**Kick-off: slim robot vacuum cleaner**

Our customer makes components for household appliances on its own lines: housings, small gear drives, switch parts. It wants a first complete product to fill them, a round robot vacuum cleaner that finds its own way over hard floors and short carpet. Buyers are flat owners with low furniture. Plan for 50,000 a year. Work that the customer's lines can do should stay there.

**Targets**
- Height at most 85 mm, to pass under sofas. Body at most 360 mm across, soft sweeping parts excepted. Mass under 3 kg.
- Two hours of running per charge on hard floor at normal suction; 2 kPa of suction at full power.
- Travel at 0.25 m/s or faster. Cross door sills of 15 mm.
- Hold at least 400 ml of dust, about 100 g.
- Sweep at least 40 mm beyond the body, for corners and skirting boards.
- Notice furniture at a push below 5 N. Never drive forwards over a stair edge.
- The top must still look new after a year of rubbing under furniture.

**It must fit**
- The existing dock: 19 V, 0.6 A, two sprung contacts 66 mm apart across the direction of travel, 45 to 55 mm behind the robot's front and about 10 mm above the floor.
- The existing adapter, with a 5.5 x 2.1 mm plug.

**Use and service**
- Indoors, dry, daily, in hair, grit and fluff.
- The owner empties the dust by hand, and clears hair from the sweeping parts with a screwdriver at most. The battery is replaceable, but not by a child.
- IEC 60335-2-2 applies.

**Cost**
Aim for a factory cost of 65 euros, for a shelf price just under 200. Choice of processes and suppliers is open.

# The design

**1. What the brief asks of the drive**
At the 3 kg limit the robot weighs 29 N. With the centre of mass slightly ahead of the wheels, each drive wheel carries up to 13 N. At a friction of 0.6 a tyre slips at 8 N. On a 32.5 mm radius that is 0.26 N m, and the drive must reach it. A lighter robot, with some weight on caster and roller, leaves about 10 N per wheel.

**2. Height: the wheels set it, and leave no room for a turret**
A 65 mm wheel helps at sills. Its housing reaches 68.5 mm; 1.5 mm of air, a 2 mm roof and a 3 mm top plate make 75 mm. A laser turret of some 20 mm would make 95 mm and break both height and cost aims. The robot steers by gyroscope, wheel encoders, bumper and infrared sensors instead.

**3. Plan: roller in the middle, bin behind, battery in front**
- The wheels stand 230 mm apart on the centreline, so the robot turns on the spot.
- The roller lies between them, just behind the axle line. The bin slides in from the rear. A bin lifted out from above would need a lid through the top plate.
- The blower lies flat in the bin, behind the filters. In the chassis it would need a second air seal. In the bin it needs only two electrical contacts, made by leaf springs under the top shell.
- The dust room holds about (166 x 24 + 2 x 49 x 70) x 43 mm = 470 ml, less ramp and bosses: about 450 ml.

**4. Wheels that follow the floor**
A wheel fixed to the chassis would lose the floor once the nose rides up. Each wheel therefore sits on a 58 mm arm, which is also its gear case, and drops 25°, or 24.5 mm.
- A hooked spring pulls with 13 N at a 27 mm lever, which gives 6 N at the tyre. With about 0.5 N for the weight of arm and wheel, the arm rests on a saddle until traction reaches (10 − 6 − 0.5) x 58 / 32.5 = 6 N. That is about where a tyre carrying 10 N slips.
- Three stages of 12 to 46 teeth give 56:1. At 4,950 rpm the wheel turns at 88 rpm: 0.3 m/s.
- The brushed 370 motor gives 12 V / 628 rad/s = 19 mN m per ampere. Held to 0.59 A, and with 70 % gear efficiency, that is 0.44 N m at the wheel. The tyre slips first.
- At 0.4 N m the last acetal gear pair carries 22 N. Over 5 mm of face at module 0.8 and a form factor of 0.3, the root stress is 18 MPa, where acetal yields at about 65; the rated 0.12 N m gives 5 MPa.
- The wheel is dished over its outer bush. With the whole robot on one wheel, that bush takes 30 x 13.5 / 9 = 45 N, or 1.8 MPa on 5 x 5 mm; sintered bronze bears over 10.

Brushless wheel motors would last longer, but the cost aim rules them out. Bought gearmotors would take work from the customer's lines.

**5. Getting the nose over a sill**
The bumper's lower edge is 21 mm up. Two unbroken skids rise from 4.5 mm at the caster to 22 mm at the nose, so a 15 mm edge meets a slope and not a wall. A small tail roller, 3.7 mm off the floor, takes the rear when the nose rises.

**6. A roller that floats**
A fixed roller would either miss hard floor or dig into carpet. The roller sits in a deck hinged 57 mm ahead of it. The deck rides on two shoes, which let the rubber vanes press 1 mm on to the floor, and from there it can drop 1 mm or rise 5 mm. Its rear face is an arc of 85 mm about the hinge, so the bin's soft lip seal is bent equally at every height.
A 385 motor on the deck drives the roller through 6.8:1, at about 1,175 rpm. The vanes form a V that sweeps dirt to the middle.

**7. Edges, furniture and stairs**
- Two side brushes turn at 160 rpm, and their tips reach 75 mm from shafts at (±90, 98). That is about 45 mm beyond the bumper's rubber strip.
- The front half of the rim is a bumper with 4 mm of stroke. It rides on four pegs, two of them in wide slots so that a side hit can yaw it. Two sprung arms push it out with about 1 N each and work microswitches. Sensing a stall by wheel current would let the push grow to 12 N or more.
- Five infrared boards look ahead and to the sides, and three look at the floor. A microswitch senses each wheel's full drop.

**8. Energy**
Two hours at an estimated 18 W need 36 Wh. Four 18650 cells of 2,600 mAh give 14.4 x 2.6 = 37 Wh. The pack has its own protection, the main board has a 4 A fuse, and two screws hold the door.

**9. Materials and processes at 50,000 a year**
- *Housings:* injection-moulded ABS (PA6 for the roller's gear case), mostly with 2 mm walls, 0.6° of draft and 3° on edges where mould halves shut on each other.
- *Gears, caster and wheel hubs:* moulded acetal, which runs well on steel. Motor pinions are hobbed brass, pressed on.
- *Roller:* sawn aluminium tube with moulded rubber vanes.
- *Top plate:* gloss ABS would scratch, so it is toughened glass. At 3 mm it weighs 0.5 kg, which the estimate of 2.6 kg for the robot includes. Laid on the glass, the button's plated rim would stand 2.1 mm above it and rub first. It sits on the top shell instead, in a hole in the glass, and ends 0.9 mm below the top; the button lies lower still.
- *Bought:* motors, blower, pack, HEPA filter, switches, bushes, bearing, pins and screws.

**10. Leads**
The main board lies over the front half, with sockets round its edge. Leads to arms and deck have slack. The blower's and pack's leads lie in loops, so that each can be plugged in before its cover is closed. The roller motor's lead passes a split grommet, because its hole must first pass the plug.

**Making and assembly**
1. Fit sounder, tail roller, floor sensors, power switch and jack to the chassis.
2. Build the wheel modules aside and screw them in.
3. Lay the retaining strip on its pegs; add side drives, bumper switches and arms.
4. Push the caster in from below; fit the sensor carrier.
5. Hang the deck from below and close the bottom cover over its pins.
6. Fit the main board and plug in the leads.
7. Slide in the bin and screw on the top shell from below.
8. Slide the bumper on from the front and screw it to its strip.
9. Fit battery, door, roller, guard and side brushes.

**Service**
- The bin pulls out after a push on its latch.
- Pinching two clips frees the roller's guard.
- The caster pulls out by hand.
- Each side brush has one screw, the battery door two.

**Check against the brief**

| Target | Verdict |
|---|---|
| Height 85 mm | Met: 75 mm over the glass |
| Body 360 mm | Met: 322 mm over the rubber strip |
| Mass 3 kg | Not shown yet: 2.6 kg is an estimate. Glass, pack, motors and blower make 1.0 kg; the mouldings must be added up from their volumes |
| Two hours | To be tested: 37 / 18 = 2.1 h on an estimated draw; if it falls short, the pack needs cells of more than 2,600 mAh |
| 2 kPa | Not met: the blower is rated for it, but filters take a share. Its rating must rise by their loss, still to be measured, and it will draw more power |
| 0.25 m/s | Met: 0.3 m/s at the motor's loaded speed |
| Sill 15 mm | Not met on paper, see the trade-offs: the tyre needs wider gaps between its blocks, so that they hook the edge, to be found by test; they may run louder. Its diameter must stay, as the housing leaves little over 1 mm round it |
| Dust 400 ml | Met: about 450 ml |
| Sweep 40 mm | Met: about 45 mm |
| Touch below 5 N | To be tested: the springs ask about 2 N, switches and friction add to it |
| Stairs | Forwards to be tested on dark and glossy floors, and at full speed: the robot must stop within the 143 − 107 = 36 mm from front sensor to caster roller; backwards not met, see the trade-offs |
| Lasting top | To be tested: the glass should last, and it is the highest part: the button's plated rim ends 75 − 74.1 = 0.9 mm below it. The painted latch cap ends only 75 − 74.8 = 0.2 mm below; if its paint rubs, it must sit lower or be moulded in its colour |
| Dock and adapter | Met: pads 66 mm apart, 49 mm behind the front, 9.6 mm up; 5.5 x 2.1 jack |
| Hair and battery service | Met: by hand or with a screwdriver |
| IEC 60335-2-2 | To be tested |
| Daily use in hair, grit and fluff | Not shown: a full charge a day is 730 hours a year. The brushed motors' life must be had from their makers, and the drives must be tested in grit |
| Work for the customer's lines | Met in part: housings and gear drives are its own, the microswitches are bought. Can its switch line make them? |
| 65 euros | Not costed, which must be done before release; brushed motors, own gear cases and no laser scanner serve it |

**Trade-offs and weak spots**
- A tyre meets a sharp 15 mm edge at 57° from its lowest point, so at a crawl it slips: it would need a friction of tan 57° = 1.5. Sills are taken at full speed, but 0.3 m/s is worth only 0.3² / (2 x 9.81) m = 4.6 mm of lift.
- With every motor at its rating the robot draws about 40 W and runs under an hour.
- No floor sensor looks backwards, so the robot could back off a stair on to someone. One must be added behind each drive wheel, at the cost of two more boards.
- A dropped wheel bends the side brush's tuft aside.

**To do next**

The model that follows has none of these changes yet; its release waits for 1 and 2 and for the sums and tests still open in the table.
1. Find room beside the bin's bay for the rear sensors, their windows and their leads (on the left the sounder is in the way), draw them and try them at a stair.
2. Try tyres on a sill and measure the suction, then settle both parts.
3. Ask the customer about the switches.

design.py (build123d, millimetres) builds the pieces and their assembly, and ends with product, the parts list, where each made piece names the folder of its shop programs. Its other words: bodies: what moves as one, the first standing still; joins: how the copies of a body hold; joints: a tree, each at 0 in the pose drawn; stops: copies that meet at the end of a range; couples: gears, screws, belts and cables; followers: pushed along until they touch; rolls: how it runs on the floor; springs: their two ends; cables: drawn only; order: each copy with the way it comes from, and how far; show: about six seconds of the product at work; along: threaded on before the wire is fixed; bends: pressed aside as the other moves; limbs: a latch, tab or flap that bends as part of its piece; yearly: how many are made in a year; spec: the ratings, loads, sizes and flows of such a product; turn: leaves its place by turning; drives: what moves each axis; tools: tool points with their payload. Part 1 of 4:

FILE: design.py
"""Slim round robot vacuum cleaner. x to the right, y forward, z up; the origin lies on the floor under the middle of the top plate."""
import functools
import math

from build123d import *


# Mouldings
WALL = 2
DRAFT = 0.6
LEAN = math.tan(math.radians(DRAFT))
SHUT_OFF = 3  # lean of an edge along which the two halves of a mould shut on each other
ROUND = WALL / 2  # inside corners between walls; the roots of ribs have half of it
GATE_ROOM = 0.6  # left free over a gate's vestige
PILOT, CLEAR, BOSS = {2: 1.6, 2.2: 1.8, 2.9: 2.35}, {2: 2.3, 2.2: 2.5, 2.9: 3.2}, {2: 4.4, 2.2: 4.6, 2.9: 6}  # by the size of the tapping screw
SUNK_D, SUNK_H = 5.5, 1.3  # head of an ISO 7050 ST2.9 screw
SPRUE_HOLE_D, PAN_SPRUE = 8, (0, 86)  # left where a sprue is drilled out
TIGHT, RIB_TIGHT = 0.03, 0.09  # interference in plastic: of a steel pin or shaft under its knurl, and of a bush on its crush ribs
LEAD_IN = 0.3  # chamfer at the mouth of a seat
SIDES = (1, -1)  # right, left

# Body
HEIGHT, BODY_R, DISC_R, GLASS_R, GLASS_T = 75, 158, 149.1, 147.5, 3
ROOF_TOP = HEIGHT - GLASS_T
ROOF = ROOF_TOP - WALL
GAP_FRONT, GAP_REAR, GAP_SLANT = 4, -4.2, 15  # ends of the bumper and of the rear rim at the disc's edge; they slant back
CLEARANCE = 10  # under the bottom cover
UNDER, FLOOR = CLEARANCE + WALL, CLEARANCE + 2 * WALL
FLAT_R, RAMP_TOP, SEAM = 136, 27, 29  # the ramp round the underside, and the seam of the two shells
TUNNEL_X, TUNNEL_Y, TUNNEL_TOP = 85.9, 37.9, 57  # the deck's well runs on to the rear as the bin's bay
WELL_REAR = (-48, -43.5)  # at the floor and at the well's roof
WELL_CORNER = 1.6  # inside the upright corners of the deck's well and the battery bay
TOWERS = [(34, 100), (137, 10), (102, -98)]  # the six shell screws, mirrored
PAN_RIBS = (-56, -77, -112)  # beside the bay
COVER_R, COVER_REAR = 131, 20
COVER_SCREWS = [(77, 44.5), (16, 90), (58, 114)]  # mirrored
PANEL_X, PANEL_Z, JACK_Y, ROCKER_Y = 148, 39, -20, -35.5  # side panel
PANEL_NOTCH = (-42.5, -12.5, 48)

# Bumper
BUMPER_R, BUMPER_Y, BUMPER_FOOT, BUMPER_WALL, STROKE = 160, 2, 21, 2.3, 4
SHELF_R, SHELF_Z = 146, ROOF - 2.3
WINDOW_Z, WINDOW_END, WINDOW_R, WINDOW_T = (42, 59), 36, 159, 1.6  # infrared window
APERTURE_W, APERTURE_Z = 32, (45.5, 55.5)
STRIP_R, STRIP_Z, STRIP_T, STRIP_SCREW_R, STRIP_BOSS_TOP = (150.4, 157.9), 23.6, 3, 155.2, 35  # retaining strip
STRIP_SCREWS, STRIP_PEGS, STRIP_PEG_R, STRIP_PEG_D = (-62, -31, 0, 31, 62), (-56.5, -23, 23, 56.5), 146, 5  # bearings from the nose
PEG_PLAY, YAW_ROOM = 0.2, 1.3  # beside the inner pegs, and what the outer slots have more
LIFTER_W = 7
FEELER_AT, FEELER_Z, FEELER_H, FEELER_NOSE_X, FEELER_SWING = (26, 139), 31, 6, 56, 8.5  # bumper arms
FEELER_SPRING_X, FEELER_SPRING_Y = 42, (125.4, 140.4)
BUMP_SWITCH_AT, BUMP_SWITCH_Z = (12, 129), 28.6
SWITCH_HOLE_X, SWITCH_HOLE_D = 3.25, 2.1  # of a subminiature microswitch; a peg takes one hole and a screw the other

# Button and latch
BUTTON_Y, BEZEL_D, BUTTON_D, BEZEL_SPIGOT_D, LAMP_Y = 103, 26, 18, 21.4, 119
BUTTON_FLOAT = 0.6  # the button rests on its key, this far under the bezel
KEY_BOARD, KEY_BOARD_Z, KEY_SCREW, KEY_SOCKET_X = (21, 97, 123), 60, (16.5, 110), 12
NOTCH_R, NOTCH_SIDE, NOTCH_CORNER = 137, ((33.5, -162), (28.5, -130)), 9
CATCH_Z = 68.2  # lower edge of the rib that the latch hooks behind
LATCH_AT, LATCH_SWING, LEVER_Z = (-106, 64.6), 5, 64  # (y, z) of the pivot
CAP_FOOT, CAP_TOP, CAP_SCREW = 66, 74.8, (6.5, -147)
LATCH_SPRING_Y, LATCH_WELL = -138.5, (11, -151.2, -130, 55)

# Gears: (module, teeth of the pinion, teeth of the wheel, shift of the pinion)
WHEEL_TRAIN = [(0.5, 12, 46, 0.3), (0.7, 12, 46, 0.3), (0.8, 12, 46, 0.3)]
SIDE_TRAIN = [(0.5, 10, 56, 0.35), (0.5, 10, 56, 0.35)]
ROLLER_TRAIN = [(0.6, 12, 44, 0.3), (0.7, 14, 32, 0.2), (0.7, 32, 26, -0.2)]
BACKLASH = 0.09  # modules, off each gear
GEAR_PIN_D, PINION_L, PINION_TIGHT = 2, 5, 0.02  # a pinion is pressed on to the seat at its motor shaft's end until the two are flush


def span(stage):
    return stage[0] * (stage[1] + stage[2]) / 2


def ratio(train):
    return math.prod(stage[2] / stage[1] for stage in train)


def polar(r, angle, about=(0, 0)):
    return (about[0] + r * math.cos(math.radians(angle)), about[1] + r * math.sin(math.radians(angle)))


def bearing(r, angle, about=(0, 0)):
    """A point at an angle from the nose, clockwise."""
    return polar(r, 90 - angle, about)


def heading(p, q):
    return math.degrees(math.atan2(q[1] - p[1], q[0] - p[0]))


def meet(p, a, q, b):
    """The point a from p and b from q, to the right of the line between them."""
    d = math.dist(p, q)
    return polar(a, heading(p, q) - math.degrees(math.acos((a * a + d * d - b * b) / (2 * a * d))), p)


def paired(*points):
    return [(side * x, y) for side in SIDES for x, y in points]


# Wheel module, in the right one's own frame: x forward, y up, z outboard, the origin on the pivot at the arm's inner face
TRACK, WHEEL_R, WHEEL_W, RIM_R, RIM_RIB = 230, 32.5, 15, 28.5, (1.2, 3)
ARM_X, ARM_DROP = 91, 25
WHEEL_GEARS = [(-sum(map(span, WHEEL_TRAIN[:k])), 0) for k in range(4)]  # motor, first gear, second gear, axle
AXLE = WHEEL_GEARS[-1]
ARM_L, WHEEL_Z = -AXLE[0], TRACK / 2 - ARM_X
ARM_R, ARM_DEPTH, FIRST_PIN_BOSS = (17, 22.5), 12.5, 3.1
ARM_SCREWS, ARM_SCREW_Z = [(10.5, 0), (-42, 19.5), (-42, -19.5), (-80.6, 0)], 13.7
SLEEVE_D, STUB_D, STOP_PIN, STOP_PIN_D, FINGER = 29, 10, (-30, 11), 5, (15, 1.5)
HORN, SPRING_POST, SPRING_PEG_D, SPRING_Z = (5, 26.5), (-42, 28.5), 4.6, 6.5
SADDLE_X, SADDLE_RIBS = (-68, -50), (-62, -56)
AXLE_D, AXLE_Z, AXLE_L, AXLE_KNURL, AXLE_FLAT = 4.96, 3.3, 29.5, 4.4, 1.9  # across its flats it is wider than the mouth of its clip
HUB_SEAT, AXLE_GROOVE = (-1.7, 7), (4, 0.75)  # the hub's bore, from the wheel's middle; groove for a DIN 6799 4 clip
AXLE_BUSH, AXLE_BUSH_Z = (5, 9, 5), (8, 17)
HOUSING_Z, HOUSING_FOOT, HOUSING_R = (-0.8, 23, 36), FLOOR - WHEEL_R, WHEEL_R + 3.5
HOUSING_LUGS, HOUSING_EARS, EAR_Z, EAR_Y = [(17.8, 32.6), (-85, 26.8), (-95.8, -2)], (25, -100), 13, (-11.15, -8.55)
LIFT_SWITCH_AT, LEAD_HOLE, LEAD_HOLE_D = (8.4, 15.35), (14.3, 19.5), 6.5  # the hole passes a JST GH plug, 2 ways
MOTOR_370 = dict(d=24.4, body=30.8, boss=(6.4, 1.7), shaft_d=2, seat_d=2.02, shaft=8, screws=8.5, thread=3, tail=7, tab=4.8)
ENCODER_Z, ENCODER_R, ENCODER_TAB = -35, 11.5, (8.5, 17)

# Side brushes; the drive in its own frame: x from the brush toward the motor
BRUSH_AT, BRUSH_R, BRUSH_POSE, BRUSH_Z = (90, 98), 75, (73, 139), 6.6
SIDE_TURN, SIDE_Z = 168, (16, 26, 36)  # foot of the bearing tube, underside and rim of the case
SIDE_GEARS = [(sum(map(span, SIDE_TRAIN[k:])), 0) for k in range(3)]  # motor, middle gear, brush
SIDE_EARS, SIDE_BUSH, SQUARE, SIDE_PIN_L = [(16.5, 21), (16.5, -21), (50, 0)], (6, 10, 6), 4.1, 12
MOTOR_320 = dict(d=24.4, body=19.5, boss=(6, 1.2), shaft_d=2, seat_d=2.02, shaft=7.5, screws=8.5, thread=2, tail=0, tab=3)
FERRULE_D, FERRULE, BRUSH_ARM_R = 3.8, (11, 27), 24

# Roller deck; pairs are (y, z)
ROLLER_AT, ROLLER_R, ROLLER_X, TUBE_D, TUBE_KEY = (-16, 19), 19, 68, 16, (3, 5)
DECK_X, DECK_Y, DECK_FOOT, HOOD_R = (-77.7, 72.5), (-44, 6.8), 6.5, 22.5
HINGE_AT, HINGE_X, HINGE_W, DECK_DROP, DECK_LIFT = (41, 15), 60, 3.6, 2, 4
FACE_R = HINGE_AT[0] - DECK_Y[0]  # the deck's rear face is an arc about its hinge, so the bin's seal presses alike at every height
BITE, VANE_TWIST = 1, 36  # drawn with the vanes just touching; at work the deck sinks by BITE, on to its shoes
OUTLET, MOUTH = (57, 26, 38.5), (57, 25, 42)  # half width, sill and head of the deck's outlet and of the bin's inlet
ROLLER_MOTOR_AT = (19, 38)
IDLER_AT = polar(span(ROLLER_TRAIN[2]), 60, ROLLER_AT)
ROLLER_GEARS = [ROLLER_MOTOR_AT, meet(IDLER_AT, span(ROLLER_TRAIN[1]), ROLLER_MOTOR_AT, span(ROLLER_TRAIN[0])), IDLER_AT, ROLLER_AT]
GEAR_LUGS, GEAR_SUNK_LUG, GEAR_DEPTH = [(-19.1, 46.6), (25.6, 21.4)], (-30, 14), 10
MOTOR_385 = dict(d=27.7, body=37.8, boss=(10, 2), shaft_d=2.3, seat_d=2.3, shaft=7.5, screws=8, thread=2.5, tail=0, tab=5)
CLIP_X, CLIP_W, CLIP_Z = (35, 67.5), 7.6, (12, 19)  # front and rear; the heights are those of their ledges
RAMP_LEAN, RAMP_GAP, CAP_W, DRIVE_SQUARE = 14, 21, 12, 5.2
ROLLER_BEARING, ROLLER_BEARING_Z, SOCKET_BUSH, SOCKET_BUSH_Z = (10, 15, 4), -1, (4, 7, 3), 5.8  # a 6700-2RS ball bearing, and a sintered bush
CAP_BUSH, ROLLER_PIN, ROLLER_PIN_HEAD, CAP_PLAY = (3, 6, 4), (2.96, 12), (4.5, 1), 0.3

# Caster, tail roller, battery and charging pads
CASTER_Y, TRAIL, CASTER_R, CASTER_W, FORK_D, FORK_RIM, CASTER_ROOF, CASTER_BOSS_TOP = 116, 9, 9, 13, 36, 15, 24, 36
SKID_X, SKID_FOOT, SKID_NOSE = (20.6, 22.6), 4.5, [(135, 10.3), (151, 22.3)]
TAIL_AT, TAIL_D, TAIL_W = (-124, 7.7), 8, 14  # (y, z) of the roller that meets the floor when the nose rises
STEM_D, STEM_FOOT, STEM_TOP, STEM_COLLAR, STEM_GROOVE, GRIP_RING = 3.96, 18.5, 38.5, (5.8, 23), (3.2, 36.2, 0.5), (4.4, 0.4)
BAY, PACK, PACK_SOCKET, DOOR_SCREW = (35.7, 40.5, 78.9), (70, 37.6), (-25, -11.5, 40), (44, 60)
PACK_Y, BATTERY_PAD_Y = (BAY[1] + BAY[2]) / 2, 63.5
PAD, PAD_T, PAD_TAB, PAD_LEG, CHARGE_PAD_AT = (20, 15), 0.4, 4, 2.5, (33, 115)

# Boards and sensors
BOARD_T = 1.6
MAIN_BOARD, MAIN_Y, MAIN_Z, MAIN_HOLES = (132, 90), 39, 60, (58, 40)
SENSOR_BOARD, SENSOR_SCREW, SENSOR_PEG, OPTIC_X, BEACON_X = (34, 12), (14, 0), (9.5, -3.8), 3.7, -11.5
WALL_SENSORS, WALL_SENSOR_R, WALL_SENSOR_Z = (-68, -40, 0, 40, 68), 140.5, 47
CLIFF_SENSORS, CLIFF_R, CLIFF_Z, CLIFF_BODY = (-68, 0, 68), 143, (22, 30), (8.5, 4.6)
CLIFF_ROOM, CLIFF_WEDGE, LENS_T = (0.8, 6.8, 3.6), 16, 1  # each room from x to x, and its half depth; the lenses' angle
CARRIER_R, CARRIER_Z, CARRIER_END, CARRIER_POST = (134.2, 149.3), 41, 82, bearing(142, 79)
SOCKETS = {"battery": ("front", -26), "front wall": ("front", -13), "front cliff": ("front", -1.5), "key": ("front", 10), "left pad": ("front", 19.5), "right pad": ("front", 28),
           "switch": ("rear", 38), "roller": ("rear", 26), "fan": ("rear", -26), "sounder": ("rear", -45), "jack": ("right", -29),
           **{f"{name} {what}": ("front", side * x) for side, name in zip(SIDES, ("right", "left")) for what, x in (("wall", 47), ("bumper", 37))},
           **{f"{name} {what}": (name, y) for name in ("right", "left") for what, y in (("brush", 30), ("cliff", 19.5), ("flank", 8.5), ("lift", -1.5), ("wheel", -14))}}
BATTERY_PEG = (SOCKETS["battery"][1], MAIN_BOARD[1] / 2 - 4.6)  # of a Molex Micro-Fit 3.0 header
ROLLER_LEAD_HOLE, GROMMET = (24, -20), (8, 4, 11, 1.5)  # the grommet's hole, which passes a JST PH plug of 2 ways, its bore, flanges and panel
FAN_LEAD_GRIP = (-60, -50)
SOUNDER_AT, SOUNDER_D, SOUNDER_H = (-104, -66.5), 12, 8.5

# Bin
BIN_X, BIN_FRONT, BIN_FOOT, BIN_RIM, BIN_OPENING_TOP = 85.1, -47.6, FLOOR + 0.2, 59.5, 65.8
BIN_TOP, BIN_OUT, BIN_GATE_Y = BIN_RIM + WALL, 120, -98
BIN_SCREWS, FAN_ROOM_X, HATCH = [(80.3, -52.8), (34.5, -140)], 32.2, (73, -90.4, -54)
FILTER_W, MESH_Y, FOAM_Y, HEPA_Y = 63, (-77.3, -75.8), (-80.2, -77.2), (-90, -80)
FILTER_GASKET_T, LEDGE_Y, MESH_T = 3, -92.2, 0.2
FAN_Y, FAN_Z, FAN_D, FAN_EARS, EXHAUST = -119, (28, 48), 56, [(25, 21), (-26, -19)], (23, -151.3, -153.5)
FAN_SOCKET_Y, FAN_SOCKET_H = 21.5, 6
LID_Z, LID_REAR, LID_HINGE, LID_KNUCKLE_X, LID_EYE_R, LID_STOP = (62.8, 64.5), -94, (-97, 63.5), 40, 1.8, (2.2, 1.9)
LID_KNUCKLE_W, LID_RIB, LID_CATCH_X, LID_CATCH_W, LID_CATCH_Z, LID_CATCH_SWING, LID_TAB = 12, (1.2, 5), 47, 10, 50, 5, (10.5, 57.8, 59)
SEAL_W, SEAL_FOOT, SEAL_ROOT, SEAL_LIP, SEAL_PRESS = 5, 1, 2, (1.3, 4.9, 4), 1  # root: off the deck's face; lip: thickness, flare, height
BIN_PAD_AT, BIN_PAD_Z = (23, -121), 65
LEAF_Y, LEAF_Z, LEAF_W, LEAF_T, LEAF_R, LEAF_DIP, LEAF_TIP = -97, 68, 6, 0.4, 1, 7, (35, 3)

# Springs: wire, outer diameter, active coils, free length
# An arm spring carries 6 N of its wheel's 10 N, and 2 N at full drop: the arm stays on its saddle up to 6 N of traction, about what the tyre grips.
ARM_SPRING, FEELER_SPRING, LATCH_SPRING = (0.8, 6.5, 29, 35), (0.4, 6, 8, 24), (0.6, 8, 2.5, 12)
ARM_SPRING_L = round(math.dist(HORN, SPRING_POST) + SPRING_PEG_D + ARM_SPRING[0], 1)
FEELER_SPRING_L, LATCH_SPRING_L = FEELER_SPRING_Y[1] - FEELER_SPRING_Y[0], LEVER_Z - LATCH_WELL[3]


# ---------------------------------------------------------------- sketches and features

def contour(*points):
    """A closed outline of lines; a pair of points stands for an arc through the first to the second."""
    with BuildSketch() as sketch:
        with BuildLine():
            here = points[0]
            for step in (*points[1:], points[0]):
                if isinstance(step[0], tuple):
                    ThreePointArc(here, *step)
                    here = step[1]
                elif math.dist(here, step) > 1e-6:
                    Line(here, step)
                    here = step
        make_face()
    return sketch.sketch


def rect(x0, x1, y0, y1, r=0):
    with BuildSketch() as sketch:
        with Locations(((x0 + x1) / 2, (y0 + y1) / 2)):
            Rectangle(abs(x1 - x0), abs(y1 - y0))
        if r:
            fillet(sketch.vertices(), r)
    return sketch.sketch


def disc(d, *centres):
    with BuildSketch() as sketch:
        with Locations(*(centres or [(0, 0)])):
            Circle(d / 2)
    return sketch.sketch


def belt(*circles):
    """The outline round circles (centre, radius), given anticlockwise."""
    turn = lambda a, b: heading(a[0], b[0]) - math.degrees(math.acos((a[1] - b[1]) / math.dist(a[0], b[0])))
    points = []
    for before, (centre, r), after in zip(circles[-1:] + circles[:-1], circles, circles[1:] + circles[:1]):
        start, end = turn(before, (centre, r)), turn((centre, r), after)
        points += [polar(r, start, centre), (polar(r, start + (end - start) % 360 / 2, centre), polar(r, end, centre))]
    return contour(*points)


def bar(p, q, width):
    return belt((p, width / 2), (q, width / 2))


def sector(r0, r1, half):
    """A band about the nose."""
    return contour(bearing(r0, half), bearing(r1, half), (bearing(r1, 0), bearing(r1, -half)), bearing(r0, -half), (bearing(r0, 0), bearing(r0, half)))


def mirrored(outline):
    with BuildSketch() as sketch:
        add(outline)
        mirror(about=Plane.YZ)
    return sketch.sketch


def ahead_of(y):
    """All that lies ahead of the two slanted ends which leave the disc at y."""
    x, back = polar(25, -GAP_SLANT, (DISC_R, y))
    return contour((-x, back), (-DISC_R, y), (DISC_R, y), (x, back), (x, 200), (-x, 200))


def facing(angle, r):
    """A place on the front arc, with its y looking outward."""
    return Pos(*bearing(r, angle)) * Rot(0, 0, -angle)


def eased(outline, r, where=None):
    """An outline with its corners rounded: all, or those that lie where the test says."""
    with BuildSketch() as sketch:
        add(outline)
        fillet(list(filter(where, sketch.vertices())), r)
    return sketch.sketch


def edges_at(shape, z):
    return ShapeList(edge for edge in shape.edges() if all(abs((edge @ t).Z - z) < 0.001 for t in (0, 0.5, 1)))


def inside_corners(shape, where):
    """The sharp inside edges of a shape whose middle lies where the test says."""
    found = {}
    for face in shape.faces():
        for edge in face.edges():
            if where(edge @ 0.5):
                found.setdefault(edge, []).append(face.normal_at(edge @ 0.5))
    return [edge for edge, normals in found.items() if len(normals) == 2 and normals[0].cross(normals[1]).dot(edge % 0.5) < -0.4]


def prism(outline, z0, z1, draft=DRAFT, true_at=None, on=Plane.XY, r=0):
    """An outline drawn from z0 to z1, narrowing by the draft; it has its true size at z0, or at true_at. r rounds its edges at z1."""
    neutral, solids = Plane((0, 0, z0 if true_at is None else true_at), z_dir=(0, 0, z1 - z0)), []
    for face in outline.faces():
        solid = Solid.extrude(Pos(0, 0, z0) * face, (0, 0, z1 - z0))
        if draft:
            solid = solid.draft([f for f in solid.faces() if abs(f.normal_at().Z) < 0.5], neutral, draft)
        solids.append(on * (solid.fillet(r, edges_at(solid, z1)) if r else solid))
    return Part(solids)


def slab(*sizes, **words):
    add(prism(*sizes, **words))


def pocket(*sizes, **words):
    add(prism(*sizes, **words), mode=Mode.SUBTRACT)


def trim(*sizes, **words):
    add(prism(*sizes, **words), mode=Mode.INTERSECT)


def turned(*points, at=(0, 0)):
    """An outline in (r, z), revolved about an upright axis; its seam lies to the rear."""
    return Pos(*at) * Solid.revolve((Plane((0, 0, 0), x_dir=(0, -1, 0), z_dir=(-1, 0, 0)) * contour(*points)).face(), 360, Axis.Z)


def bosses(points, screw, mouth, foot, end):
    """Bosses for tapping screws: they widen from the mouth to the foot, and the pilot hole runs to end."""
    slab(disc(BOSS[screw], *points), mouth, foot, -DRAFT)
    pocket(disc(PILOT[screw], *points), mouth, end)


def lead_ins(d, points, mouth, floor):
    """Chamfers the mouths of round holes that run from mouth toward floor."""
    step = mouth + math.copysign(LEAD_IN, floor - mouth)
    for point in points:
        add(turned((0, mouth), (d / 2 + LEAD_IN, mouth), (d / 2, step), (0, step), at=point), mode=Mode.SUBTRACT)


def bores(d, points, mouth, floor):
    """Straight holes with a lead-in."""
    pocket(disc(d, *points), mouth, floor, 0)
    lead_ins(d, points, mouth, floor)


def bush_seat(d, mouth, floor, at=(0, 0)):
    """A drafted bore with six straight crush ribs that grip a sintered bush or a small bearing."""
    ribs = [Pos(*at) * Rot(0, 0, a) * rect(-d, d, -0.45, 0.45) for a in (0, 60, 120)]
    pocket(disc(d + 0.3, at), mouth, floor)
    slab((disc(d + 1, at) - disc(d - RIB_TIGHT, at)) & (ribs[0] + ribs[1:]), mouth, floor, 0)
    lead_ins(d - RIB_TIGHT, [at], mouth, floor)


def countersinks(points, face, way):
    """Holes for ST2.9 countersunk screws that go into the face along way (1 up, -1 down)."""
    top, r = SUNK_D / 2 + 0.05, CLEAR[2.9] / 2
    for point in points:
        add(turned((0, face), (top, face), (top, face + way * 0.05), (r, face + way * (top - r + 0.05)), (r, face + way * WALL), (0, face + way * WALL), at=point), mode=Mode.SUBTRACT)


def tip_radius(module, count, shift):
    return module * (count / 2 + shift + (0.9 if count < 15 else 1))


def teeth(module, count, shift):
    """An involute spur gear of 20 degrees, one tooth on +x."""
    pressure, pitch, tip = math.radians(20), module * count / 2, tip_radius(module, count, shift)
    base, root, involute = pitch * math.cos(pressure), pitch - module * (1.25 - shift), lambda a: math.tan(a) - a
    half = lambda r: math.degrees((math.pi / 2 + 2 * shift * math.tan(pressure) - BACKLASH) / count + involute(pressure) - involute(math.acos(min(base / r, 1))))
    foot, points = base if base - root > 0.3 * module else root, []
    for k in range(count):
        flank = lambda r, side: polar(r, 360 * k / count + side * half(r))
        middle = (foot + tip) / 2
        points += [flank(root, -1), flank(foot, -1), (flank(middle, -1), flank(tip, -1)), flank(tip, 1), (flank(middle, 1), flank(foot, 1)), flank(root, 1)]
    return contour(*points)


def pinion_teeth(stage):
    return teeth(stage[0], stage[1], stage[3])


def wheel_teeth(stage):
    return teeth(stage[0], stage[2], -stage[3])


def phases(train, centres, last):
    """The turn of each shaft of a train, from the motor's on, at which its teeth mesh."""
    turns = [last]
    for (_, small, large, _), driver, driven in reversed(list(zip(train, centres, centres[1:]))):
        line = heading(driven, driver)
        turns.insert(0, line + 180 + 180 / small - (turns[0] - line) * large / small)
    return turns


def bent(t, r, start, *runs):
    """The edge view of a strip: from the middle of its end it runs along +x, each run a length and then a bend to the left."""
    here, way, sides = start, 0, ([polar(t / 2, -90, start)], [polar(t / 2, 90, start)])
    for length, bend in runs:
        here, turn = polar(length, way, here), math.copysign(90, bend)
        centre = polar(r + t / 2, way + turn, here)
        for points, side in zip(sides, (-1, 1)):
            radius = r + t / 2 - side * turn / 90 * t / 2
            points.append(polar(t / 2, way + side * 90, here))
            points += [[polar(radius, way - turn + bend / 2, centre)], polar(radius, way - turn + bend, centre)] if bend else []
        here, way = polar(r + t / 2, way - turn + bend, centre), way + bend
    loop = iter(sides[0] + sides[1][::-1])
    return contour(*((step[0], next(loop)) if isinstance(step, list) else step for step in loop))


def handed(piece):
    """The left twin of a piece of the right wheel module."""
    with BuildPart() as twin:
        add(piece.mirror(Plane.YZ))
    return twin.part


# ---------------------------------------------------------------- top and bumper

def notch(play=0):
    """The latch's place in the rear edge, drawn in by play."""
    (x0, y0), (x1, y1) = NOTCH_SIDE
    with BuildSketch() as sketch:
        add(contour((play - x0, y0), (x0 - play, y0), (x1 - play, y1), (play - x1, y1)))
        Circle(NOTCH_R + play, mode=Mode.SUBTRACT)
        fillet(sketch.vertices().group_by(Axis.Y)[-1], NOTCH_CORNER - play)
    return sketch.sketch


def make_top_plate():
    with BuildPart() as glass:
        slab(disc(2 * GLASS_R) - notch(-0.3), 0, GLASS_T, 0)
        pocket(disc(BEZEL_D + 1.2, (0, BUTTON_Y)), 0, GLASS_T, 0)  # the bezel stands in this hole
        chamfer(glass.faces().sort_by(Axis.Z)[-1].edges(), 0.4)
    return glass.part


def shell_form():
    """The top shell's outside: skirt, crest, valley, and the lip round the glass."""
    shoulder = BODY_R - LEAN * (70 - SEAM)
    return turned((0, SEAM), (BODY_R, SEAM), (shoulder, 70), ((156.5, 73.1), (153.9, 74.4)), ((152, 73.9), (150.5, 72.6)),
                  (DISC_R, 72.6), (DISC_R, 74.6), (GLASS_R + 0.6, 74.6), (GLASS_R + 0.6, ROOF_TOP), (0, ROOF_TOP))


def roof_edge():
    """The cone on which the roof's front edge and the inner edges of the rim's end walls lie."""
    return prism(disc(2 * DISC_R + 0.5), SEAM - 2, HEIGHT + 1, SHUT_OFF, true_at=ROOF_TOP)


def bumper_half():
    return prism(ahead_of(GAP_REAR), HEIGHT, SEAM - 1, true_at=SEAM) - roof_edge()


def bay_mouth(back=-170):
    return prism(rect(-TUNNEL_X + 0.4, TUNNEL_X - 0.4, back, -125) - disc(2 * DISC_R + 10), SEAM - 1, BIN_OPENING_TOP, true_at=BIN_OPENING_TOP)


def panel_notch():
    return prism(rect(PANEL_X, BODY_R + 5, *PANEL_NOTCH[:2]), SEAM - 1, PANEL_NOTCH[2], SHUT_OFF)


def make_top_shell():
    inside, rib_foot = BODY_R - WALL, TUNNEL_TOP + 0.3
    guide = contour((-135, ROOF), (-135, BIN_OPENING_TOP + 1), (-123, LID_Z[1] + 0.3), (BIN_FRONT + 1, LID_Z[1] + 0.3), (BIN_FRONT + 1, ROOF))
    with BuildPart() as shell:
        add(shell_form())
        add(turned((0, SEAM), (inside, SEAM), (inside - LEAN * (ROOF - SEAM), ROOF), (154.6, 72.1), (153, 72.1), (152, ROOF), (0, ROOF)), mode=Mode.SUBTRACT)
        add(prism(mirrored(contour((148.3, -1.6), (156.9, -4), (156.9, -8.6), (148.3, -6.2))), 72.3, SEAM) - roof_edge())  # end walls of the rear rim
        slab(mirrored(rect(TUNNEL_X, TUNNEL_X + 1.5, -170, BIN_FRONT + 1.6) + rect(LID_CATCH_X + 10, TUNNEL_X, BIN_FRONT, BIN_FRONT + 1.6)) & disc(313.6), 72.3, rib_foot)  # sides and end of the bay
        add(prism(guide, -90, 90, 0, on=Plane.YZ) & prism(mirrored(rect(69.4, 70.6, -140, 0)), ROOF, LID_Z[1]))  # these guide the bin in from the bay's mouth, and keep its lid down
        slab(mirrored(rect(ARM_X, ARM_X + ARM_DEPTH, -0.6, 0.6) + rect(ARM_X, ARM_X + ARM_DEPTH, 5.4, 6.6)), ROOF, WHEEL_R + HOUSING_R + 0.2, 0)  # these pass a load on the top to the wheel housings
        slab(mirrored(rect(1.15, 2.35, *FAN_LEAD_GRIP)), ROOF, ROOF - 3, 0)  # these pinch the fan's lead
        slab(mirrored(rect(44.4, 45.6, BIN_FRONT + 1, 128) + rect(0, 80, -20.6, -19.4) + rect(0, 80, 39.4, 40.6)), ROOF, ROOF - 1.8, 0)
        slab(notch(-1.8) & disc(313), 72.3, CATCH_Z, true_at=ROOF)
        bosses(paired(*TOWERS), 2.9, TUNNEL_TOP, ROOF, ROOF - 0.2)
        bosses(paired(KEY_SCREW), 2.2, KEY_BOARD_Z + BOARD_T, ROOF, ROOF - 0.2)
        bosses(paired((BIN_PAD_AT[0], LEAF_Y)), 2, LEAF_Z, ROOF, ROOF_TOP)
        slab(mirrored(rect(-0.6, 0.6, LEAF_Y - 6, LEAF_Y - 2).moved(Pos(BIN_PAD_AT[0], 0))), ROOF, LEAF_Z)  # heels for the contact leaves
        add([bumper_half(), bay_mouth(), panel_notch()], mode=Mode.SUBTRACT)
        pocket(notch(), BIN_OPENING_TOP - 1, HEIGHT, true_at=ROOF_TOP)
        pocket(disc(2 * GLASS_R + 1.2), ROOF_TOP, HEIGHT, 0)  # bed of the glass
        pocket(disc(BEZEL_SPIGOT_D + 0.15, (0, BUTTON_Y)) + disc(2.1, (0, LAMP_Y)) + disc(SPRUE_HOLE_D), ROOF, ROOF_TOP, 0)
    return shell.part


def make_bezel():
    """It stands on the roof and ends below the top of the glass, so that furniture doesn't rub it."""
    r, bore, spigot, foot = BEZEL_D / 2, BUTTON_D / 2 + 0.2, BEZEL_SPIGOT_D / 2, -GLASS_T
    with BuildPart() as bezel:
        add(turned((bore + 0.05, -4), (spigot - 0.02, -4), (spigot, foot), (r, foot), (r - 0.02, -1.3), ((r - 1.6, -0.95), (bore + 0.4, -1)), (bore, -1.4)))
    return bezel.part


def make_button():
    r, stem, seat = BUTTON_D / 2, KEY_BOARD_Z + BOARD_T + 5 - HEIGHT, -4 - BUTTON_FLOAT
    with BuildPart() as button:
        add(turned((0, stem), (1.3, stem), (1.4, -3.4), (r - 1.4, -3.4), (r - 1.3, seat - 1.2), (r + 1.5, seat - 1.2), (r + 1.5, seat), (r, seat), (r - 0.06, -1.7), (r - 0.4, -1.4), (0, -1.3)))
    return button.part


def make_light_pipe():
    """It ends under the glass, through whose white back the status light shines."""
    seat, top = ROOF - HEIGHT, -GLASS_T - 0.1
    with BuildPart() as pipe:
        add(turned((0, -11), (1.1, -11), (1.2, seat - 1.4), (2.5, seat - 1.4), (2.5, seat), (1, seat), (0.97, top), (0, top)))
    return pipe.part


def bumper_r(z):
    return BUMPER_R + LEAN * (70 - z)


def bumper_form():
    """The bumper's outside: wall, crest, valley, and the shelf that runs under the top shell."""
    return turned((0, BUMPER_FOOT), (bumper_r(BUMPER_FOOT), BUMPER_FOOT), (BUMPER_R, 70), ((159.4, 72.9), (157.5, 74.2)), ((155.9, 73.4), (154.2, ROOF - 0.5)),
                  (SHELF_R, ROOF - 0.5), (SHELF_R, SHELF_Z), (0, SHELF_Z))


def bumper_room():
    return turned((0, BUMPER_FOOT), (bumper_r(BUMPER_FOOT) - BUMPER_WALL, BUMPER_FOOT), (bumper_r(71) - BUMPER_WALL, 71), (157.1, 71.3), (155.8, SHELF_Z), (0, SHELF_Z))


def bumper_throat():
    """The cone on which the inner edges of the bumper's end gussets lie."""
    return prism(disc(2 * (bumper_r(BUMPER_FOOT) - BUMPER_WALL - 0.2)), BUMPER_FOOT, SHELF_Z, SHUT_OFF)


def window_span(play=0):
    """All that lies ahead of the window's two leaning ends."""
    return prism(rect(-200, 200, WINDOW_END + play, 200), WINDOW_Z[0] + play, WINDOW_Z[1] - play, SHUT_OFF)


def apertures():
    """The sensors' openings behind the window: the middle three run along y, the outer two along x."""
    plans = []
    for angle in WALL_SENSORS:
        (x0, y0), (x1, y1) = ((facing(angle, WINDOW_R) * Pos(end * APERTURE_W / 2, 0)).position.to_tuple()[:2] for end in (-1, 1))
        plans.append(rect(x0, x1, 90, 170) if abs(angle) < 45 else rect(math.copysign(130, angle), math.copysign(170, angle), y0, y1))
    return [prism(plan, *APERTURE_Z, 0) for plan in plans]


def lifter_lanes():
    return Sketch([rect(x - LIFTER_W / 2, x + LIFTER_W / 2, 20, 170).face() for x, _ in (bearing(STRIP_SCREW_R, a) for a in STRIP_SCREWS)])


def make_bumper():
    screws, seat, end = [bearing(STRIP_SCREW_R, a) for a in STRIP_SCREWS], STRIP_Z + STRIP_T, GAP_FRONT - BUMPER_Y
    with BuildPart() as bumper:
        add(bumper_form())
        add((bumper_room() & prism(ahead_of(end + BUMPER_WALL), BUMPER_FOOT - 1, HEIGHT, true_at=ROOF_TOP)) + bumper_throat(), mode=Mode.SUBTRACT)  # leaves a gusset behind each end
        for x, y in screws:
            slab(bar((x, y), (x, y + 12), 5) & disc(2 * WINDOW_R), STRIP_BOSS_TOP, seat)
        pocket(disc(PILOT[2.2], *screws), seat, seat + 7.1)
        web = turned((147, SHELF_Z), (158.8, SHELF_Z - 0.8), (158.8, 71.7), (156.4, 71.7), (154.7, SHELF_Z + 0.9), (147, SHELF_Z + 0.9))
        add(web & prism(lifter_lanes(), 60, HEIGHT, 0))  # the crest is filled above each boss, where a lifter leaves
        add(window_span() - prism(disc(2 * WINDOW_R), BUMPER_FOOT, HEIGHT, 0), mode=Mode.SUBTRACT)
        add(apertures(), mode=Mode.SUBTRACT)
        trim(ahead_of(end), BUMPER_FOOT - 1, HEIGHT, true_at=SEAM)
        pocket(disc(1.2, (0, 153)), SHELF_Z - 1, ROOF, 0)  # centre mark
    return bumper.part


def make_window():
    z0, z1 = WINDOW_Z[0] + 0.1, WINDOW_Z[1] - 0.1
    foot = WINDOW_R + 0.03 + LEAN * (z1 - z0)
    with BuildPart() as window:
        add(turned((foot, z0), (foot + WINDOW_T, z0), (WINDOW_R + 0.03 + WINDOW_T, z1), (WINDOW_R + 0.03, z1)))
        add(window_span(0.1), mode=Mode.INTERSECT)
    return window.part


def make_rubber_strip():
    z0, z1 = 27, 35
    with BuildPart() as strip:
        add(turned((bumper_r(z0), z0), (bumper_r(z0) + 1, z0), ((bumper_r(z0) + 1.5, (z0 + z1) / 2), (bumper_r(z1) + 1, z1)), (bumper_r(z1), z1)))
        trim(sector(150, 170, 60), z0, z1, 0)
    return strip.part


def make_retaining_strip():
    """The inner slots guide the bumper and end its stroke; the outer ones are wide and long, so that a hit from the side yaws it."""
    centre, r = (0, BUMPER_Y), STRIP_PEG_D / 2
    with BuildPart() as strip:
        slab((sector(*STRIP_R, STRIP_PEGS[-1]) + sector(STRIP_R[0] + 1.6, STRIP_R[1], STRIP_SCREWS[-1] + 4)).moved(Pos(centre)), 0, STRIP_T, 0)
        for angle in STRIP_PEGS:
            (x, y), outer = bearing(STRIP_PEG_R, angle), abs(angle) == STRIP_PEGS[-1]
            half, stroke = r + PEG_PLAY + outer * YAW_ROOM, STROKE + outer * (YAW_ROOM + 0.5)
            slab(rect(x - half - 2.2, x + half + 2.2, y - r - 2.7, y + 21, 4) & disc(2 * STRIP_R[1] - 2, centre), 0, STRIP_T, 0)
            pocket(rect(x - half, x + half, y - r - 0.03, y + r + stroke + 0.03, r - 0.3), 0, STRIP_T, 0)
        pocket(disc(CLEAR[2.2], *[bearing(STRIP_SCREW_R, a, centre) for a in STRIP_SCREWS]), 0, STRIP_T, 0)
        pocket(disc(45, *paired(BRUSH_AT)), SIDE_Z[1] - STRIP_Z - 0.4, STRIP_T, 0)  # passes under the side brushes' cases
    return strip.part


def make_bumper_arm():
    reach = bumper_r(FEELER_Z + FEELER_H / 2) - BUMPER_WALL - 3.02
    nose = (FEELER_NOSE_X - FEELER_AT[0], BUMPER_Y + math.sqrt(reach ** 2 - FEELER_NOSE_X ** 2) - FEELER_AT[1])
    x, y, toe = FEELER_SPRING_X - FEELER_AT[0], FEELER_SPRING_Y[1] - FEELER_AT[1], (-4.05, -14.7)
    with BuildPart() as arm:
        plan = disc(9.8) + bar((0, 0), nose, 2.8) + disc(6, nose) + rect(x - 3.4, x + 3.4, y, y + 2.4) + bar((0, 0), toe, 2.4) + disc(3.6, toe)
        plan -= disc(6.3) + disc(2.6, nose)
        for way in (1, -1):
            slab(plan, 0, way * FEELER_H / 2, 0)
        slab(disc(3.8, (x, 0)), -y, 2.5 - y, 0, on=Plane.XZ)  # spring peg
    return arm.part


def make_latch_cap():
    outside = BODY_R - 0.7
    with BuildPart() as cap:
        slab(notch(0.5) & disc(2 * outside), CAP_FOOT, CAP_TOP)
        fillet(cap.faces().sort_by(Axis.Z)[-1].edges(), 1.3)
        pocket(notch(2.3) & disc(2 * outside - 3.6), CAP_FOOT, CAP_TOP - WALL)
        fillet(inside_corners(cap.part, lambda p: True), ROUND)
        bosses(paired(CAP_SCREW), 2.2, CAP_FOOT, CAP_TOP - WALL, CAP_TOP - WALL)
        fillet(inside_corners(cap.part, lambda p: abs(p.Z - CAP_TOP + WALL) < 0.01), ROUND / 2)
    return cap.part


def make_latch_lever():
    y, hook = LATCH_AT[0], 1.8 - NOTCH_R
    with BuildPart() as lever:
        slab(rect(-7, 7, -141, y + 5.5) + rect(-9.6, 9.6, -150.3, -140, 2), LEVER_Z, CAP_FOOT, 0)
        slab(mirrored(rect(5, 7, hook + 3, y + 5.5)), CAP_FOOT, CAP_FOOT + 1.2, 0)  # ribs
        slab(mirrored(rect(5, 7, y - 3, y + 5.5)), LEVER_Z, BIN_TOP + 0.6, 0)  # cheeks
        slab(mirrored(rect(5, 7, y + 3, y + 5.5)), BIN_TOP + 0.6, BIN_TOP, 0)  # heels, which stop it shut
        slab(contour((hook, CAP_FOOT), (hook + 6, CAP_FOOT), (hook + 1.2, CATCH_Z + 1.5), (hook + 0.5, CATCH_Z + 1.5)), -4.9, 4.9, 0, on=Plane.YZ)  # the hook's face lies along its swing, 0.2 off the rib
        slab(disc(6.2, (0, LATCH_SPRING_Y)) - disc(3.8, (0, LATCH_SPRING_Y)), LEVER_Z, LEVER_Z - 1.5, 0)  # spring seat
        pocket(disc(CLEAR[2.2], *paired(CAP_SCREW)), LEVER_Z, CAP_FOOT, 0)
        pocket(rect(-5, 5, y - 2, y + 2), LEVER_Z, CAP_FOOT, 0)
        add(latch_pin_holes(2.15), mode=Mode.SUBTRACT)
    return lever.part


# ---------------------------------------------------------------- chassis and covers

def below_pan():
    return turned((0, -20), (260, -20), (260, RAMP_TOP), (BODY_R, RAMP_TOP), (FLAT_R, UNDER), (0, UNDER))


def well_side():
    """All that lies ahead of the slanted face where the deck's well opens into the bin's bay."""
    foot, top = WELL_REAR
    return prism(contour((foot, UNDER), (60, UNDER), (60, TUNNEL_TOP), (top, TUNNEL_TOP)), -TUNNEL_X - 0.01, TUNNEL_X + 0.01, 0, on=Plane.YZ)


def battery_room():
    return prism(rect(-BAY[0], *BAY, WELL_CORNER), UNDER, TUNNEL_TOP - WALL, r=ROUND)


def lead_way():
    """The notch for the pack's lead in the battery bay's wall and roof."""
    x, sill = SOCKETS["battery"][1], 47
    return prism(rect(x - 6.5, x + 6.5, BAY[2] - 7, BAY[2] + 4), TUNNEL_TOP, sill, SHUT_OFF, true_at=sill)


def panel_holes():
    """Cut-outs for a KCD11 rocker, 13.5 x 8.5, and for the M8 thread of a 5.5 x 2.1 socket."""
    return prism(rect(ROCKER_Y - 4.25, ROCKER_Y + 4.25, PANEL_Z - 6.75, PANEL_Z + 6.75) + disc(8.2, (JACK_Y, PANEL_Z)), PANEL_X - 3, 200, 0, on=Plane.YZ)


def tail_pin_hole():
    return prism(disc(2 - TIGHT, TAIL_AT), -TAIL_W, 200, 0, on=Plane.YZ)


def side_drive(side):
    return Pos(side * BRUSH_AT[0], BRUSH_AT[1]) * Rot(0, 0, 90 + side * (SIDE_TURN - 90))


def spots(place, *points):
    return [((place * Pos(p)).position.X, (place * Pos(p)).position.Y) for p in points]


MODULE_SCREWS = [(ARM_X + EAR_Z, ARM_L + x) for x in HOUSING_EARS]
MODULE_SEAT = WHEEL_R + EAR_Y[0] + LEAN * (EAR_Z - HOUSING_Z[0])
BOARD_POSTS = [(MAIN_HOLES[0], MAIN_Y + way * MAIN_HOLES[1]) for way in (1, -1)]
HINGE_PADS = [(HINGE_X + way * 6.5, HINGE_AT[0]) for way in (1, -1)]

def make_chassis():
    slope, roof = (RAMP_TOP - UNDER) / (BODY_R - FLAT_R), TUNNEL_TOP - WALL
    caster, brushes, (hy, hz) = (0, CASTER_Y), paired(BRUSH_AT), HINGE_AT
    side_ears = [p for side in SIDES for p in spots(side_drive(side), *SIDE_EARS)]
    pegs, (sx, sy), (seat, _) = [bearing(STRIP_PEG_R, a) for a in STRIP_PEGS], BUMP_SWITCH_AT, FEELER_SPRING_Y
    eye, groove = rect(HINGE_X - HINGE_W / 2 - 0.3, HINGE_X + HINGE_W / 2 + 0.3, 30, hy + 4.4), rect(HINGE_X - 10.3, HINGE_X + 10.3, hy - 1.65, hy + 1.65)
    (ty, tz), (nose_y, nose_z), (px, py, _) = TAIL_AT, SKID_NOSE[-1], PACK_SOCKET
    skid = contour((CASTER_Y - 17, UNDER + 1), (CASTER_Y - 17, CLEARANCE), (CASTER_Y - TRAIL, SKID_FOOT), (CASTER_Y + 6, SKID_FOOT), *SKID_NOSE, (nose_y, nose_z + 0.9), (nose_y - 4, nose_z + 0.2), (FLAT_R - 2, UNDER + 1))
    wells = rect(-TUNNEL_X - 2.1, TUNNEL_X + 2.1, -60, TUNNEL_Y + WALL) + rect(-BAY[0] - WALL, BAY[0] + WALL, TUNNEL_Y, BAY[2] + WALL)
    tail_lug = contour((ty - 10, UNDER), (ty - 2.2, tz - 2.6), (ty + 2.2, tz - 2.6), (ty + 16, UNDER))
    with BuildPart() as chassis:
        slab(disc(2 * BODY_R + 30), UNDER, FLOOR, 0)  # the floor, whose edge gives way to the ramp
        # wells
        slab(eased(wells, WELL_CORNER + WALL), UNDER, TUNNEL_TOP, r=ROUND + WALL)
        slab(rect(-TUNNEL_X - 2.1, TUNNEL_X + 2.1, -170, WELL_REAR[1] - 1) & disc(310.8), UNDER, TUNNEL_TOP)
        slab(disc(FORK_D + 6.4, caster), UNDER, CASTER_ROOF + WALL, r=ROUND + WALL)
        slab(disc(8.4, caster), CASTER_ROOF + WALL, CASTER_BOSS_TOP)
        slab(disc(18.2, *brushes), UNDER, SIDE_Z[0] + 4)
        fillet(inside_corners(chassis.part, lambda p: p.Z < TUNNEL_TOP / 2), ROUND)
        slab(mirrored(rect(HINGE_X - 4, HINGE_X + 4, TUNNEL_Y + 1, hy + 6.2)), UNDER, hz + 5.7)
        slab(mirrored(rect(HINGE_X - 12.1, HINGE_X + 12.1, TUNNEL_Y + 1, hy + 3.4)), UNDER, hz + 3.6)
        # walls behind the bumper's gaps; the right one runs on as the side panel
        slab(mirrored(rect(PANEL_X - 1.9, PANEL_X, -12, 12)) + rect(PANEL_X - 1.9, PANEL_X, PANEL_NOTCH[0] - 1.6, 0), UNDER, 67, true_at=PANEL_Z)
        for y in (PANEL_NOTCH[0] - 0.8, PANEL_NOTCH[1] + 0.8):
            slab(rect(PANEL_X - 1, 160, y - 0.7, y + 0.7) & disc(311), UNDER, PANEL_NOTCH[2], true_at=PANEL_Z)
        for y in PAN_RIBS:
            slab(mirrored(rect(TUNNEL_X + 1, math.sqrt((BODY_R - 4) ** 2 - y ** 2), y - 0.6, y + 0.6)), UNDER, RAMP_TOP + 1, true_at=RAMP_TOP)
        # posts
        slab(disc(10.2, *paired(*TOWERS)), TUNNEL_TOP, UNDER, -DRAFT)
        slab(disc(6.8, *paired(BOARD_POSTS[0])), MAIN_Z, UNDER, -DRAFT)
        bosses(paired(*MODULE_SCREWS), 2.9, MODULE_SEAT, UNDER, UNDER + 1.2)
        bosses(side_ears, 2.9, SIDE_Z[2] - WALL, UNDER, 23.5)
        bosses([spots(facing(a, CLIFF_R), SENSOR_SCREW)[0] for a in CLIFF_SENSORS], 2.2, CLIFF_Z[1] - WALL, UNDER, 19.8)
        slab(disc(8, *paired(FEELER_AT)), FEELER_Z - FEELER_H / 2 - 0.1, UNDER, -DRAFT)
        slab(disc(5.9, *paired(FEELER_AT, CARRIER_POST)), CARRIER_Z, UNDER, -DRAFT)
        pocket(disc(PILOT[2.9], *paired(FEELER_AT, CARRIER_POST)), CARRIER_Z, 30)
        slab(disc(STRIP_PEG_D, *pegs), UNDER, STRIP_Z + STRIP_T + 0.8, true_at=STRIP_Z)
        for x, y in pegs:
            slab(rect(x - 4.4, x + 4.4, y - 0.7, y + 0.7), UNDER, STRIP_Z - 0.05)
        pocket(disc(2.4, *pegs), STRIP_Z + STRIP_T + 0.8, 21.3)
        trough = rect(-5, 5, seat - 1.6, seat + 5.5) - rect(-3.4, 3.4, seat, seat + 6)
        slab(mirrored(trough.moved(Pos(FEELER_SPRING_X, 0))), UNDER, FEELER_Z + 4, true_at=FEELER_Z)
        slab(mirrored(rect(FEELER_SPRING_X - 0.8, FEELER_SPRING_X + 0.8, seat - 1, seat + 5)), UNDER, FEELER_Z - 3.05)
        slab(mirrored(rect(sx - 1.5, sx + 1.5, sy - 5.5, sy + 5.5)), UNDER, BUMP_SWITCH_Z)
        slab(disc(SWITCH_HOLE_D - 0.15, *paired((sx, sy + SWITCH_HOLE_X))), BUMP_SWITCH_Z, BUMP_SWITCH_Z + 3, 0)
        bosses(paired((sx, sy - SWITCH_HOLE_X)), 2, BUMP_SWITCH_Z, CASTER_ROOF + 1, CASTER_ROOF - 1)
        slab(disc(BOSS[2.9], *paired(*COVER_SCREWS, DOOR_SCREW)), UNDER + 9.6, UNDER, -DRAFT)
        fillet(inside_corners(chassis.part, lambda p: abs(p.Z - FLOOR) < 0.01), ROUND / 2)
        # the pan, with its ramp all round
        add(Pos(0, 0, WALL / 2) * below_pan(), mode=Mode.SUBTRACT)
        add(turned((0, UNDER), (FLAT_R, UNDER), (BODY_R, RAMP_TOP), (BODY_R, SEAM), (BODY_R - WALL, SEAM), (BODY_R - WALL, FLOOR + slope * (BODY_R - WALL - FLAT_R + 0.6)), (FLAT_R - 0.6, FLOOR), (0, FLOOR)))
        slab((disc(311.6) - disc(308.6)) & rect(-170, 170, -170, PANEL_NOTCH[0] - 4), RAMP_TOP - 0.5, SEAM + 2)  # lip inside the top shell's skirt
        pocket(ahead_of(GAP_REAR) - disc(2 * DISC_R - 0.2), UNDER, SEAM + 1, 0)
        add(prism(skid, -30, 30, 0, on=Plane.YZ) & prism(mirrored(rect(*SKID_X, 90, 160)), RAMP_TOP, SKID_FOOT, true_at=UNDER))  # skids, unbroken from the nose to the caster, which lift it on to a sill
        add(prism(tail_lug, -30, 30, 0, on=Plane.YZ) & prism(mirrored(rect(TAIL_W / 2 + 0.3, TAIL_W / 2 + 3, -140, -100)), UNDER, 0))
        # rooms
        add(prism(rect(-TUNNEL_X, TUNNEL_X, -60, TUNNEL_Y, WELL_CORNER), UNDER, roof, r=ROUND) & well_side(), mode=Mode.SUBTRACT)
        add(prism(rect(-TUNNEL_X, TUNNEL_X, -170, -40), TUNNEL_TOP, FLOOR, r=ROUND) - well_side(), mode=Mode.SUBTRACT)
        pocket(rect(-TUNNEL_X + 0.5, TUNNEL_X - 0.5, -170, -60) - disc(2 * FLAT_R + 1), UNDER, FLOOR, 0)
        pocket(bar((0, BIN_GATE_Y), (0, -BODY_R), 8), FLOOR, FLOOR - GATE_ROOM, 45)  # the bin's gate runs in this groove
        add([battery_room(), lead_way()], mode=Mode.SUBTRACT)
        pocket(rect(px - 9.6, px + 18, PACK_Y + py - 6.9, PACK_Y + py + 6.9, 1), roof, TUNNEL_TOP, 0)  # room for its plug and the plug's latch
        pocket(disc(FORK_D + 2.4, caster), UNDER, CASTER_ROOF, r=ROUND)
        pocket(disc(4.06, caster), CASTER_ROOF, CASTER_BOSS_TOP, true_at=CASTER_BOSS_TOP)
        lead_ins(4.06, [caster], CASTER_BOSS_TOP, CASTER_ROOF)  # squeezes the grip ring when the caster is pulled out
        lead_ins(4.3, [caster], CASTER_ROOF, CASTER_BOSS_TOP)
        pocket(disc(14.4, *brushes), SIDE_Z[0] + 4, UNDER)
        pocket(mirrored(eye), UNDER, hz + 3.9)
        pocket(mirrored(groove), UNDER, hz + 1.8)
        pocket(mirrored(rect(ARM_X - 0.7, ARM_X + 17, -35, ARM_L + 8) + rect(ARM_X - 0.7, ARM_X + HOUSING_Z[2] - WALL, -35, 40)), UNDER, FLOOR, 0)  # wheels
        for angle in CLIFF_SENSORS:
            pocket(facing(angle, CLIFF_R) * rect(-CLIFF_BODY[0] - 0.1, CLIFF_BODY[0] + 0.1, -CLIFF_BODY[1] - 0.1, 10), UNDER, 25, 0)
        pocket(mirrored(rect(-3.5, 3.5, -9, 9).moved(Pos(CHARGE_PAD_AT))), UNDER, FLOOR, 0)
        pocket(disc(GROMMET[0], ROLLER_LEAD_HOLE), roof, TUNNEL_TOP, 0)
        pocket(disc(GROMMET[2] + 2, ROLLER_LEAD_HOLE), roof + GROMMET[3], TUNNEL_TOP, 0)
        slab(disc(SOUNDER_D + 2.6, SOUNDER_AT) - disc(SOUNDER_D + 0.2, SOUNDER_AT), FLOOR, FLOOR + 2.8, 0)  # seat of the sounder, over its sound hole
        pocket(disc(5, SOUNDER_AT) + disc(SPRUE_HOLE_D, PAN_SPRUE), UNDER, FLOOR, 0)
        add([panel_holes(), tail_pin_hole()], mode=Mode.SUBTRACT)
        # screw ways
        pocket(disc(6.6, *paired(*TOWERS)), UNDER, roof, true_at=roof)
        pocket(disc(CLEAR[2.9], *paired(*TOWERS)), roof, TUNNEL_TOP, 0)
        pocket(disc(3.4, *paired(BOARD_POSTS[0])), UNDER, MAIN_Z - 11, true_at=MAIN_Z - 11)
        pocket(disc(3, *paired(FEELER_AT, CARRIER_POST)), UNDER, 28, true_at=28)
        pocket(disc(3, *side_ears), UNDER, 21.7, true_at=21.7)
        slab(disc(BOSS[2.9], *paired(BOARD_POSTS[1])), TUNNEL_TOP, MAIN_Z)
        slab(disc(BOSS[2.9], *paired(BOARD_POSTS[1])), roof, MAIN_Z - 10.2)
        pocket(disc(PILOT[2.9], *paired(*BOARD_POSTS)), MAIN_Z, MAIN_Z - 8.8)
        pocket(disc(PILOT[2.9], *paired(*COVER_SCREWS, DOOR_SCREW)), UNDER, UNDER + 8.2)
    return chassis.part


def pad_slots():
    return mirrored(rect(PAD[1] / 2 - 0.2, PAD[1] / 2 + 1, -PAD_TAB / 2 - 0.1, PAD_TAB / 2 + 0.1))


def door_outline(play=0):
    x, y = DOOR_SCREW
    return rect(-BAY[0] - 2.5 - play, BAY[0] + 2.5 + play, BAY[1] - 1.5 - play, BAY[2] + 2.5 + play, 3 + play) + bar((-x, y), (x, y), 10 + 2 * play)


def make_bottom_cover():
    (hy, _), sag = HINGE_AT, math.tan(math.radians(DECK_DROP))
    seat = contour((COVER_REAR, UNDER), *[(y, UNDER - sag * (hy - y)) for y in (COVER_REAR, hy - 1.5)], (hy - 1.5, UNDER))
    with BuildPart() as cover:
        add(turned((0, CLEARANCE), (COVER_R, CLEARANCE), (FLAT_R - 1, UNDER - 0.6), (FLAT_R - 1, UNDER), (0, UNDER)))  # its edge lies behind the line of the pan's ramp
        trim(rect(-ARM_X + 1.5, ARM_X - 1.5, COVER_REAR, 150) + rect(-150, 150, ARM_L + 9, 150), CLEARANCE, UNDER, 0)
        pocket(door_outline(0.3) + rect(-SKID_X[1] - 0.3, SKID_X[1] + 0.3, CASTER_Y - FORK_D / 2 - 1.3, 150, 1) + disc(14.4, *paired(BRUSH_AT)) + disc(7.6, *paired(TOWERS[0])), CLEARANCE, UNDER, 0)
        pocket(door_outline(GATE_ROOM) & rect(-3, 3, 0, PACK_Y), CLEARANCE, UNDER, 0)  # room for the door's gate
        pocket(mirrored(rect(HINGE_X - 2.6, HINGE_X + 2.6, hy - 1, hy + 5)), CLEARANCE, UNDER, 0)  # room for the deck's arms to tip
        for side in SIDES:
            pocket(seat, side * (HINGE_X - 2.6), side * (DECK_X[1] + 3), 0, on=Plane.YZ)  # the arms lie here when the deck hangs free
        for x, y in paired(*HINGE_PADS):
            slab(rect(x - 3, x + 3, y - 1.3, y + 1.3), UNDER, HINGE_AT[1] - 1.52, 0)  # these carry the deck's pins
        for x, y in paired(CHARGE_PAD_AT):
            pocket(Pos(x, y) * Rot(0, 0, 90) * pad_slots(), CLEARANCE, UNDER, 0)
        countersinks(paired(*COVER_SCREWS), CLEARANCE, 1)
    return cover.part


def make_battery_door():
    with BuildPart() as door:
        slab(door_outline(), CLEARANCE, UNDER, 0)
        countersinks(paired(DOOR_SCREW), CLEARANCE, 1)
        pocket(rect(-8, 8, BAY[2] - 5, BAY[2] - 2, 1.4), CLEARANCE, CLEARANCE + 0.8, 0)  # nail grip
    return door.part


def make_contact_pad(folded=True):
    """Its two tabs pass through a wall and are folded over behind it."""
    rise, turn = WALL - 2 * PAD_T, math.pi / 2 * 1.5 * PAD_T
    runs = [(1, 90), (rise, 90), (PAD_LEG, 0)] if folded else [(1, 90), (rise + turn + PAD_LEG, 0)]
    with BuildPart() as pad:
        slab(rect(-PAD[1] / 2, PAD[1] / 2, -PAD[0] / 2, PAD[0] / 2, 2), -PAD_T, 0, 0)
        slab(mirrored(bent(PAD_T, PAD_T, (PAD[1] / 2 - 1, -PAD_T / 2), *runs)), -PAD_TAB / 2, PAD_TAB / 2, 0, on=Plane.XZ)
    return pad.part


LEAF_ROOT = (4, 6)  # flat lengths ahead of the screw and behind it
LEAF_ARM = (LEAF_Z - LEAF_T - BIN_PAD_Z - PAD_T) / math.sin(math.radians(LEAF_DIP)) - 0.1


def make_contact_leaf():
    with BuildPart() as leaf:
        slab(bent(LEAF_T, LEAF_R, (-LEAF_ROOT[0], -LEAF_T / 2), (sum(LEAF_ROOT), -LEAF_DIP), (LEAF_ARM, LEAF_TIP[0]), (LEAF_TIP[1], 0)), -LEAF_W / 2, LEAF_W / 2, 0, on=Plane.XZ)
        pocket(disc(CLEAR[2]), -LEAF_T, 0, 0)
    return leaf.part
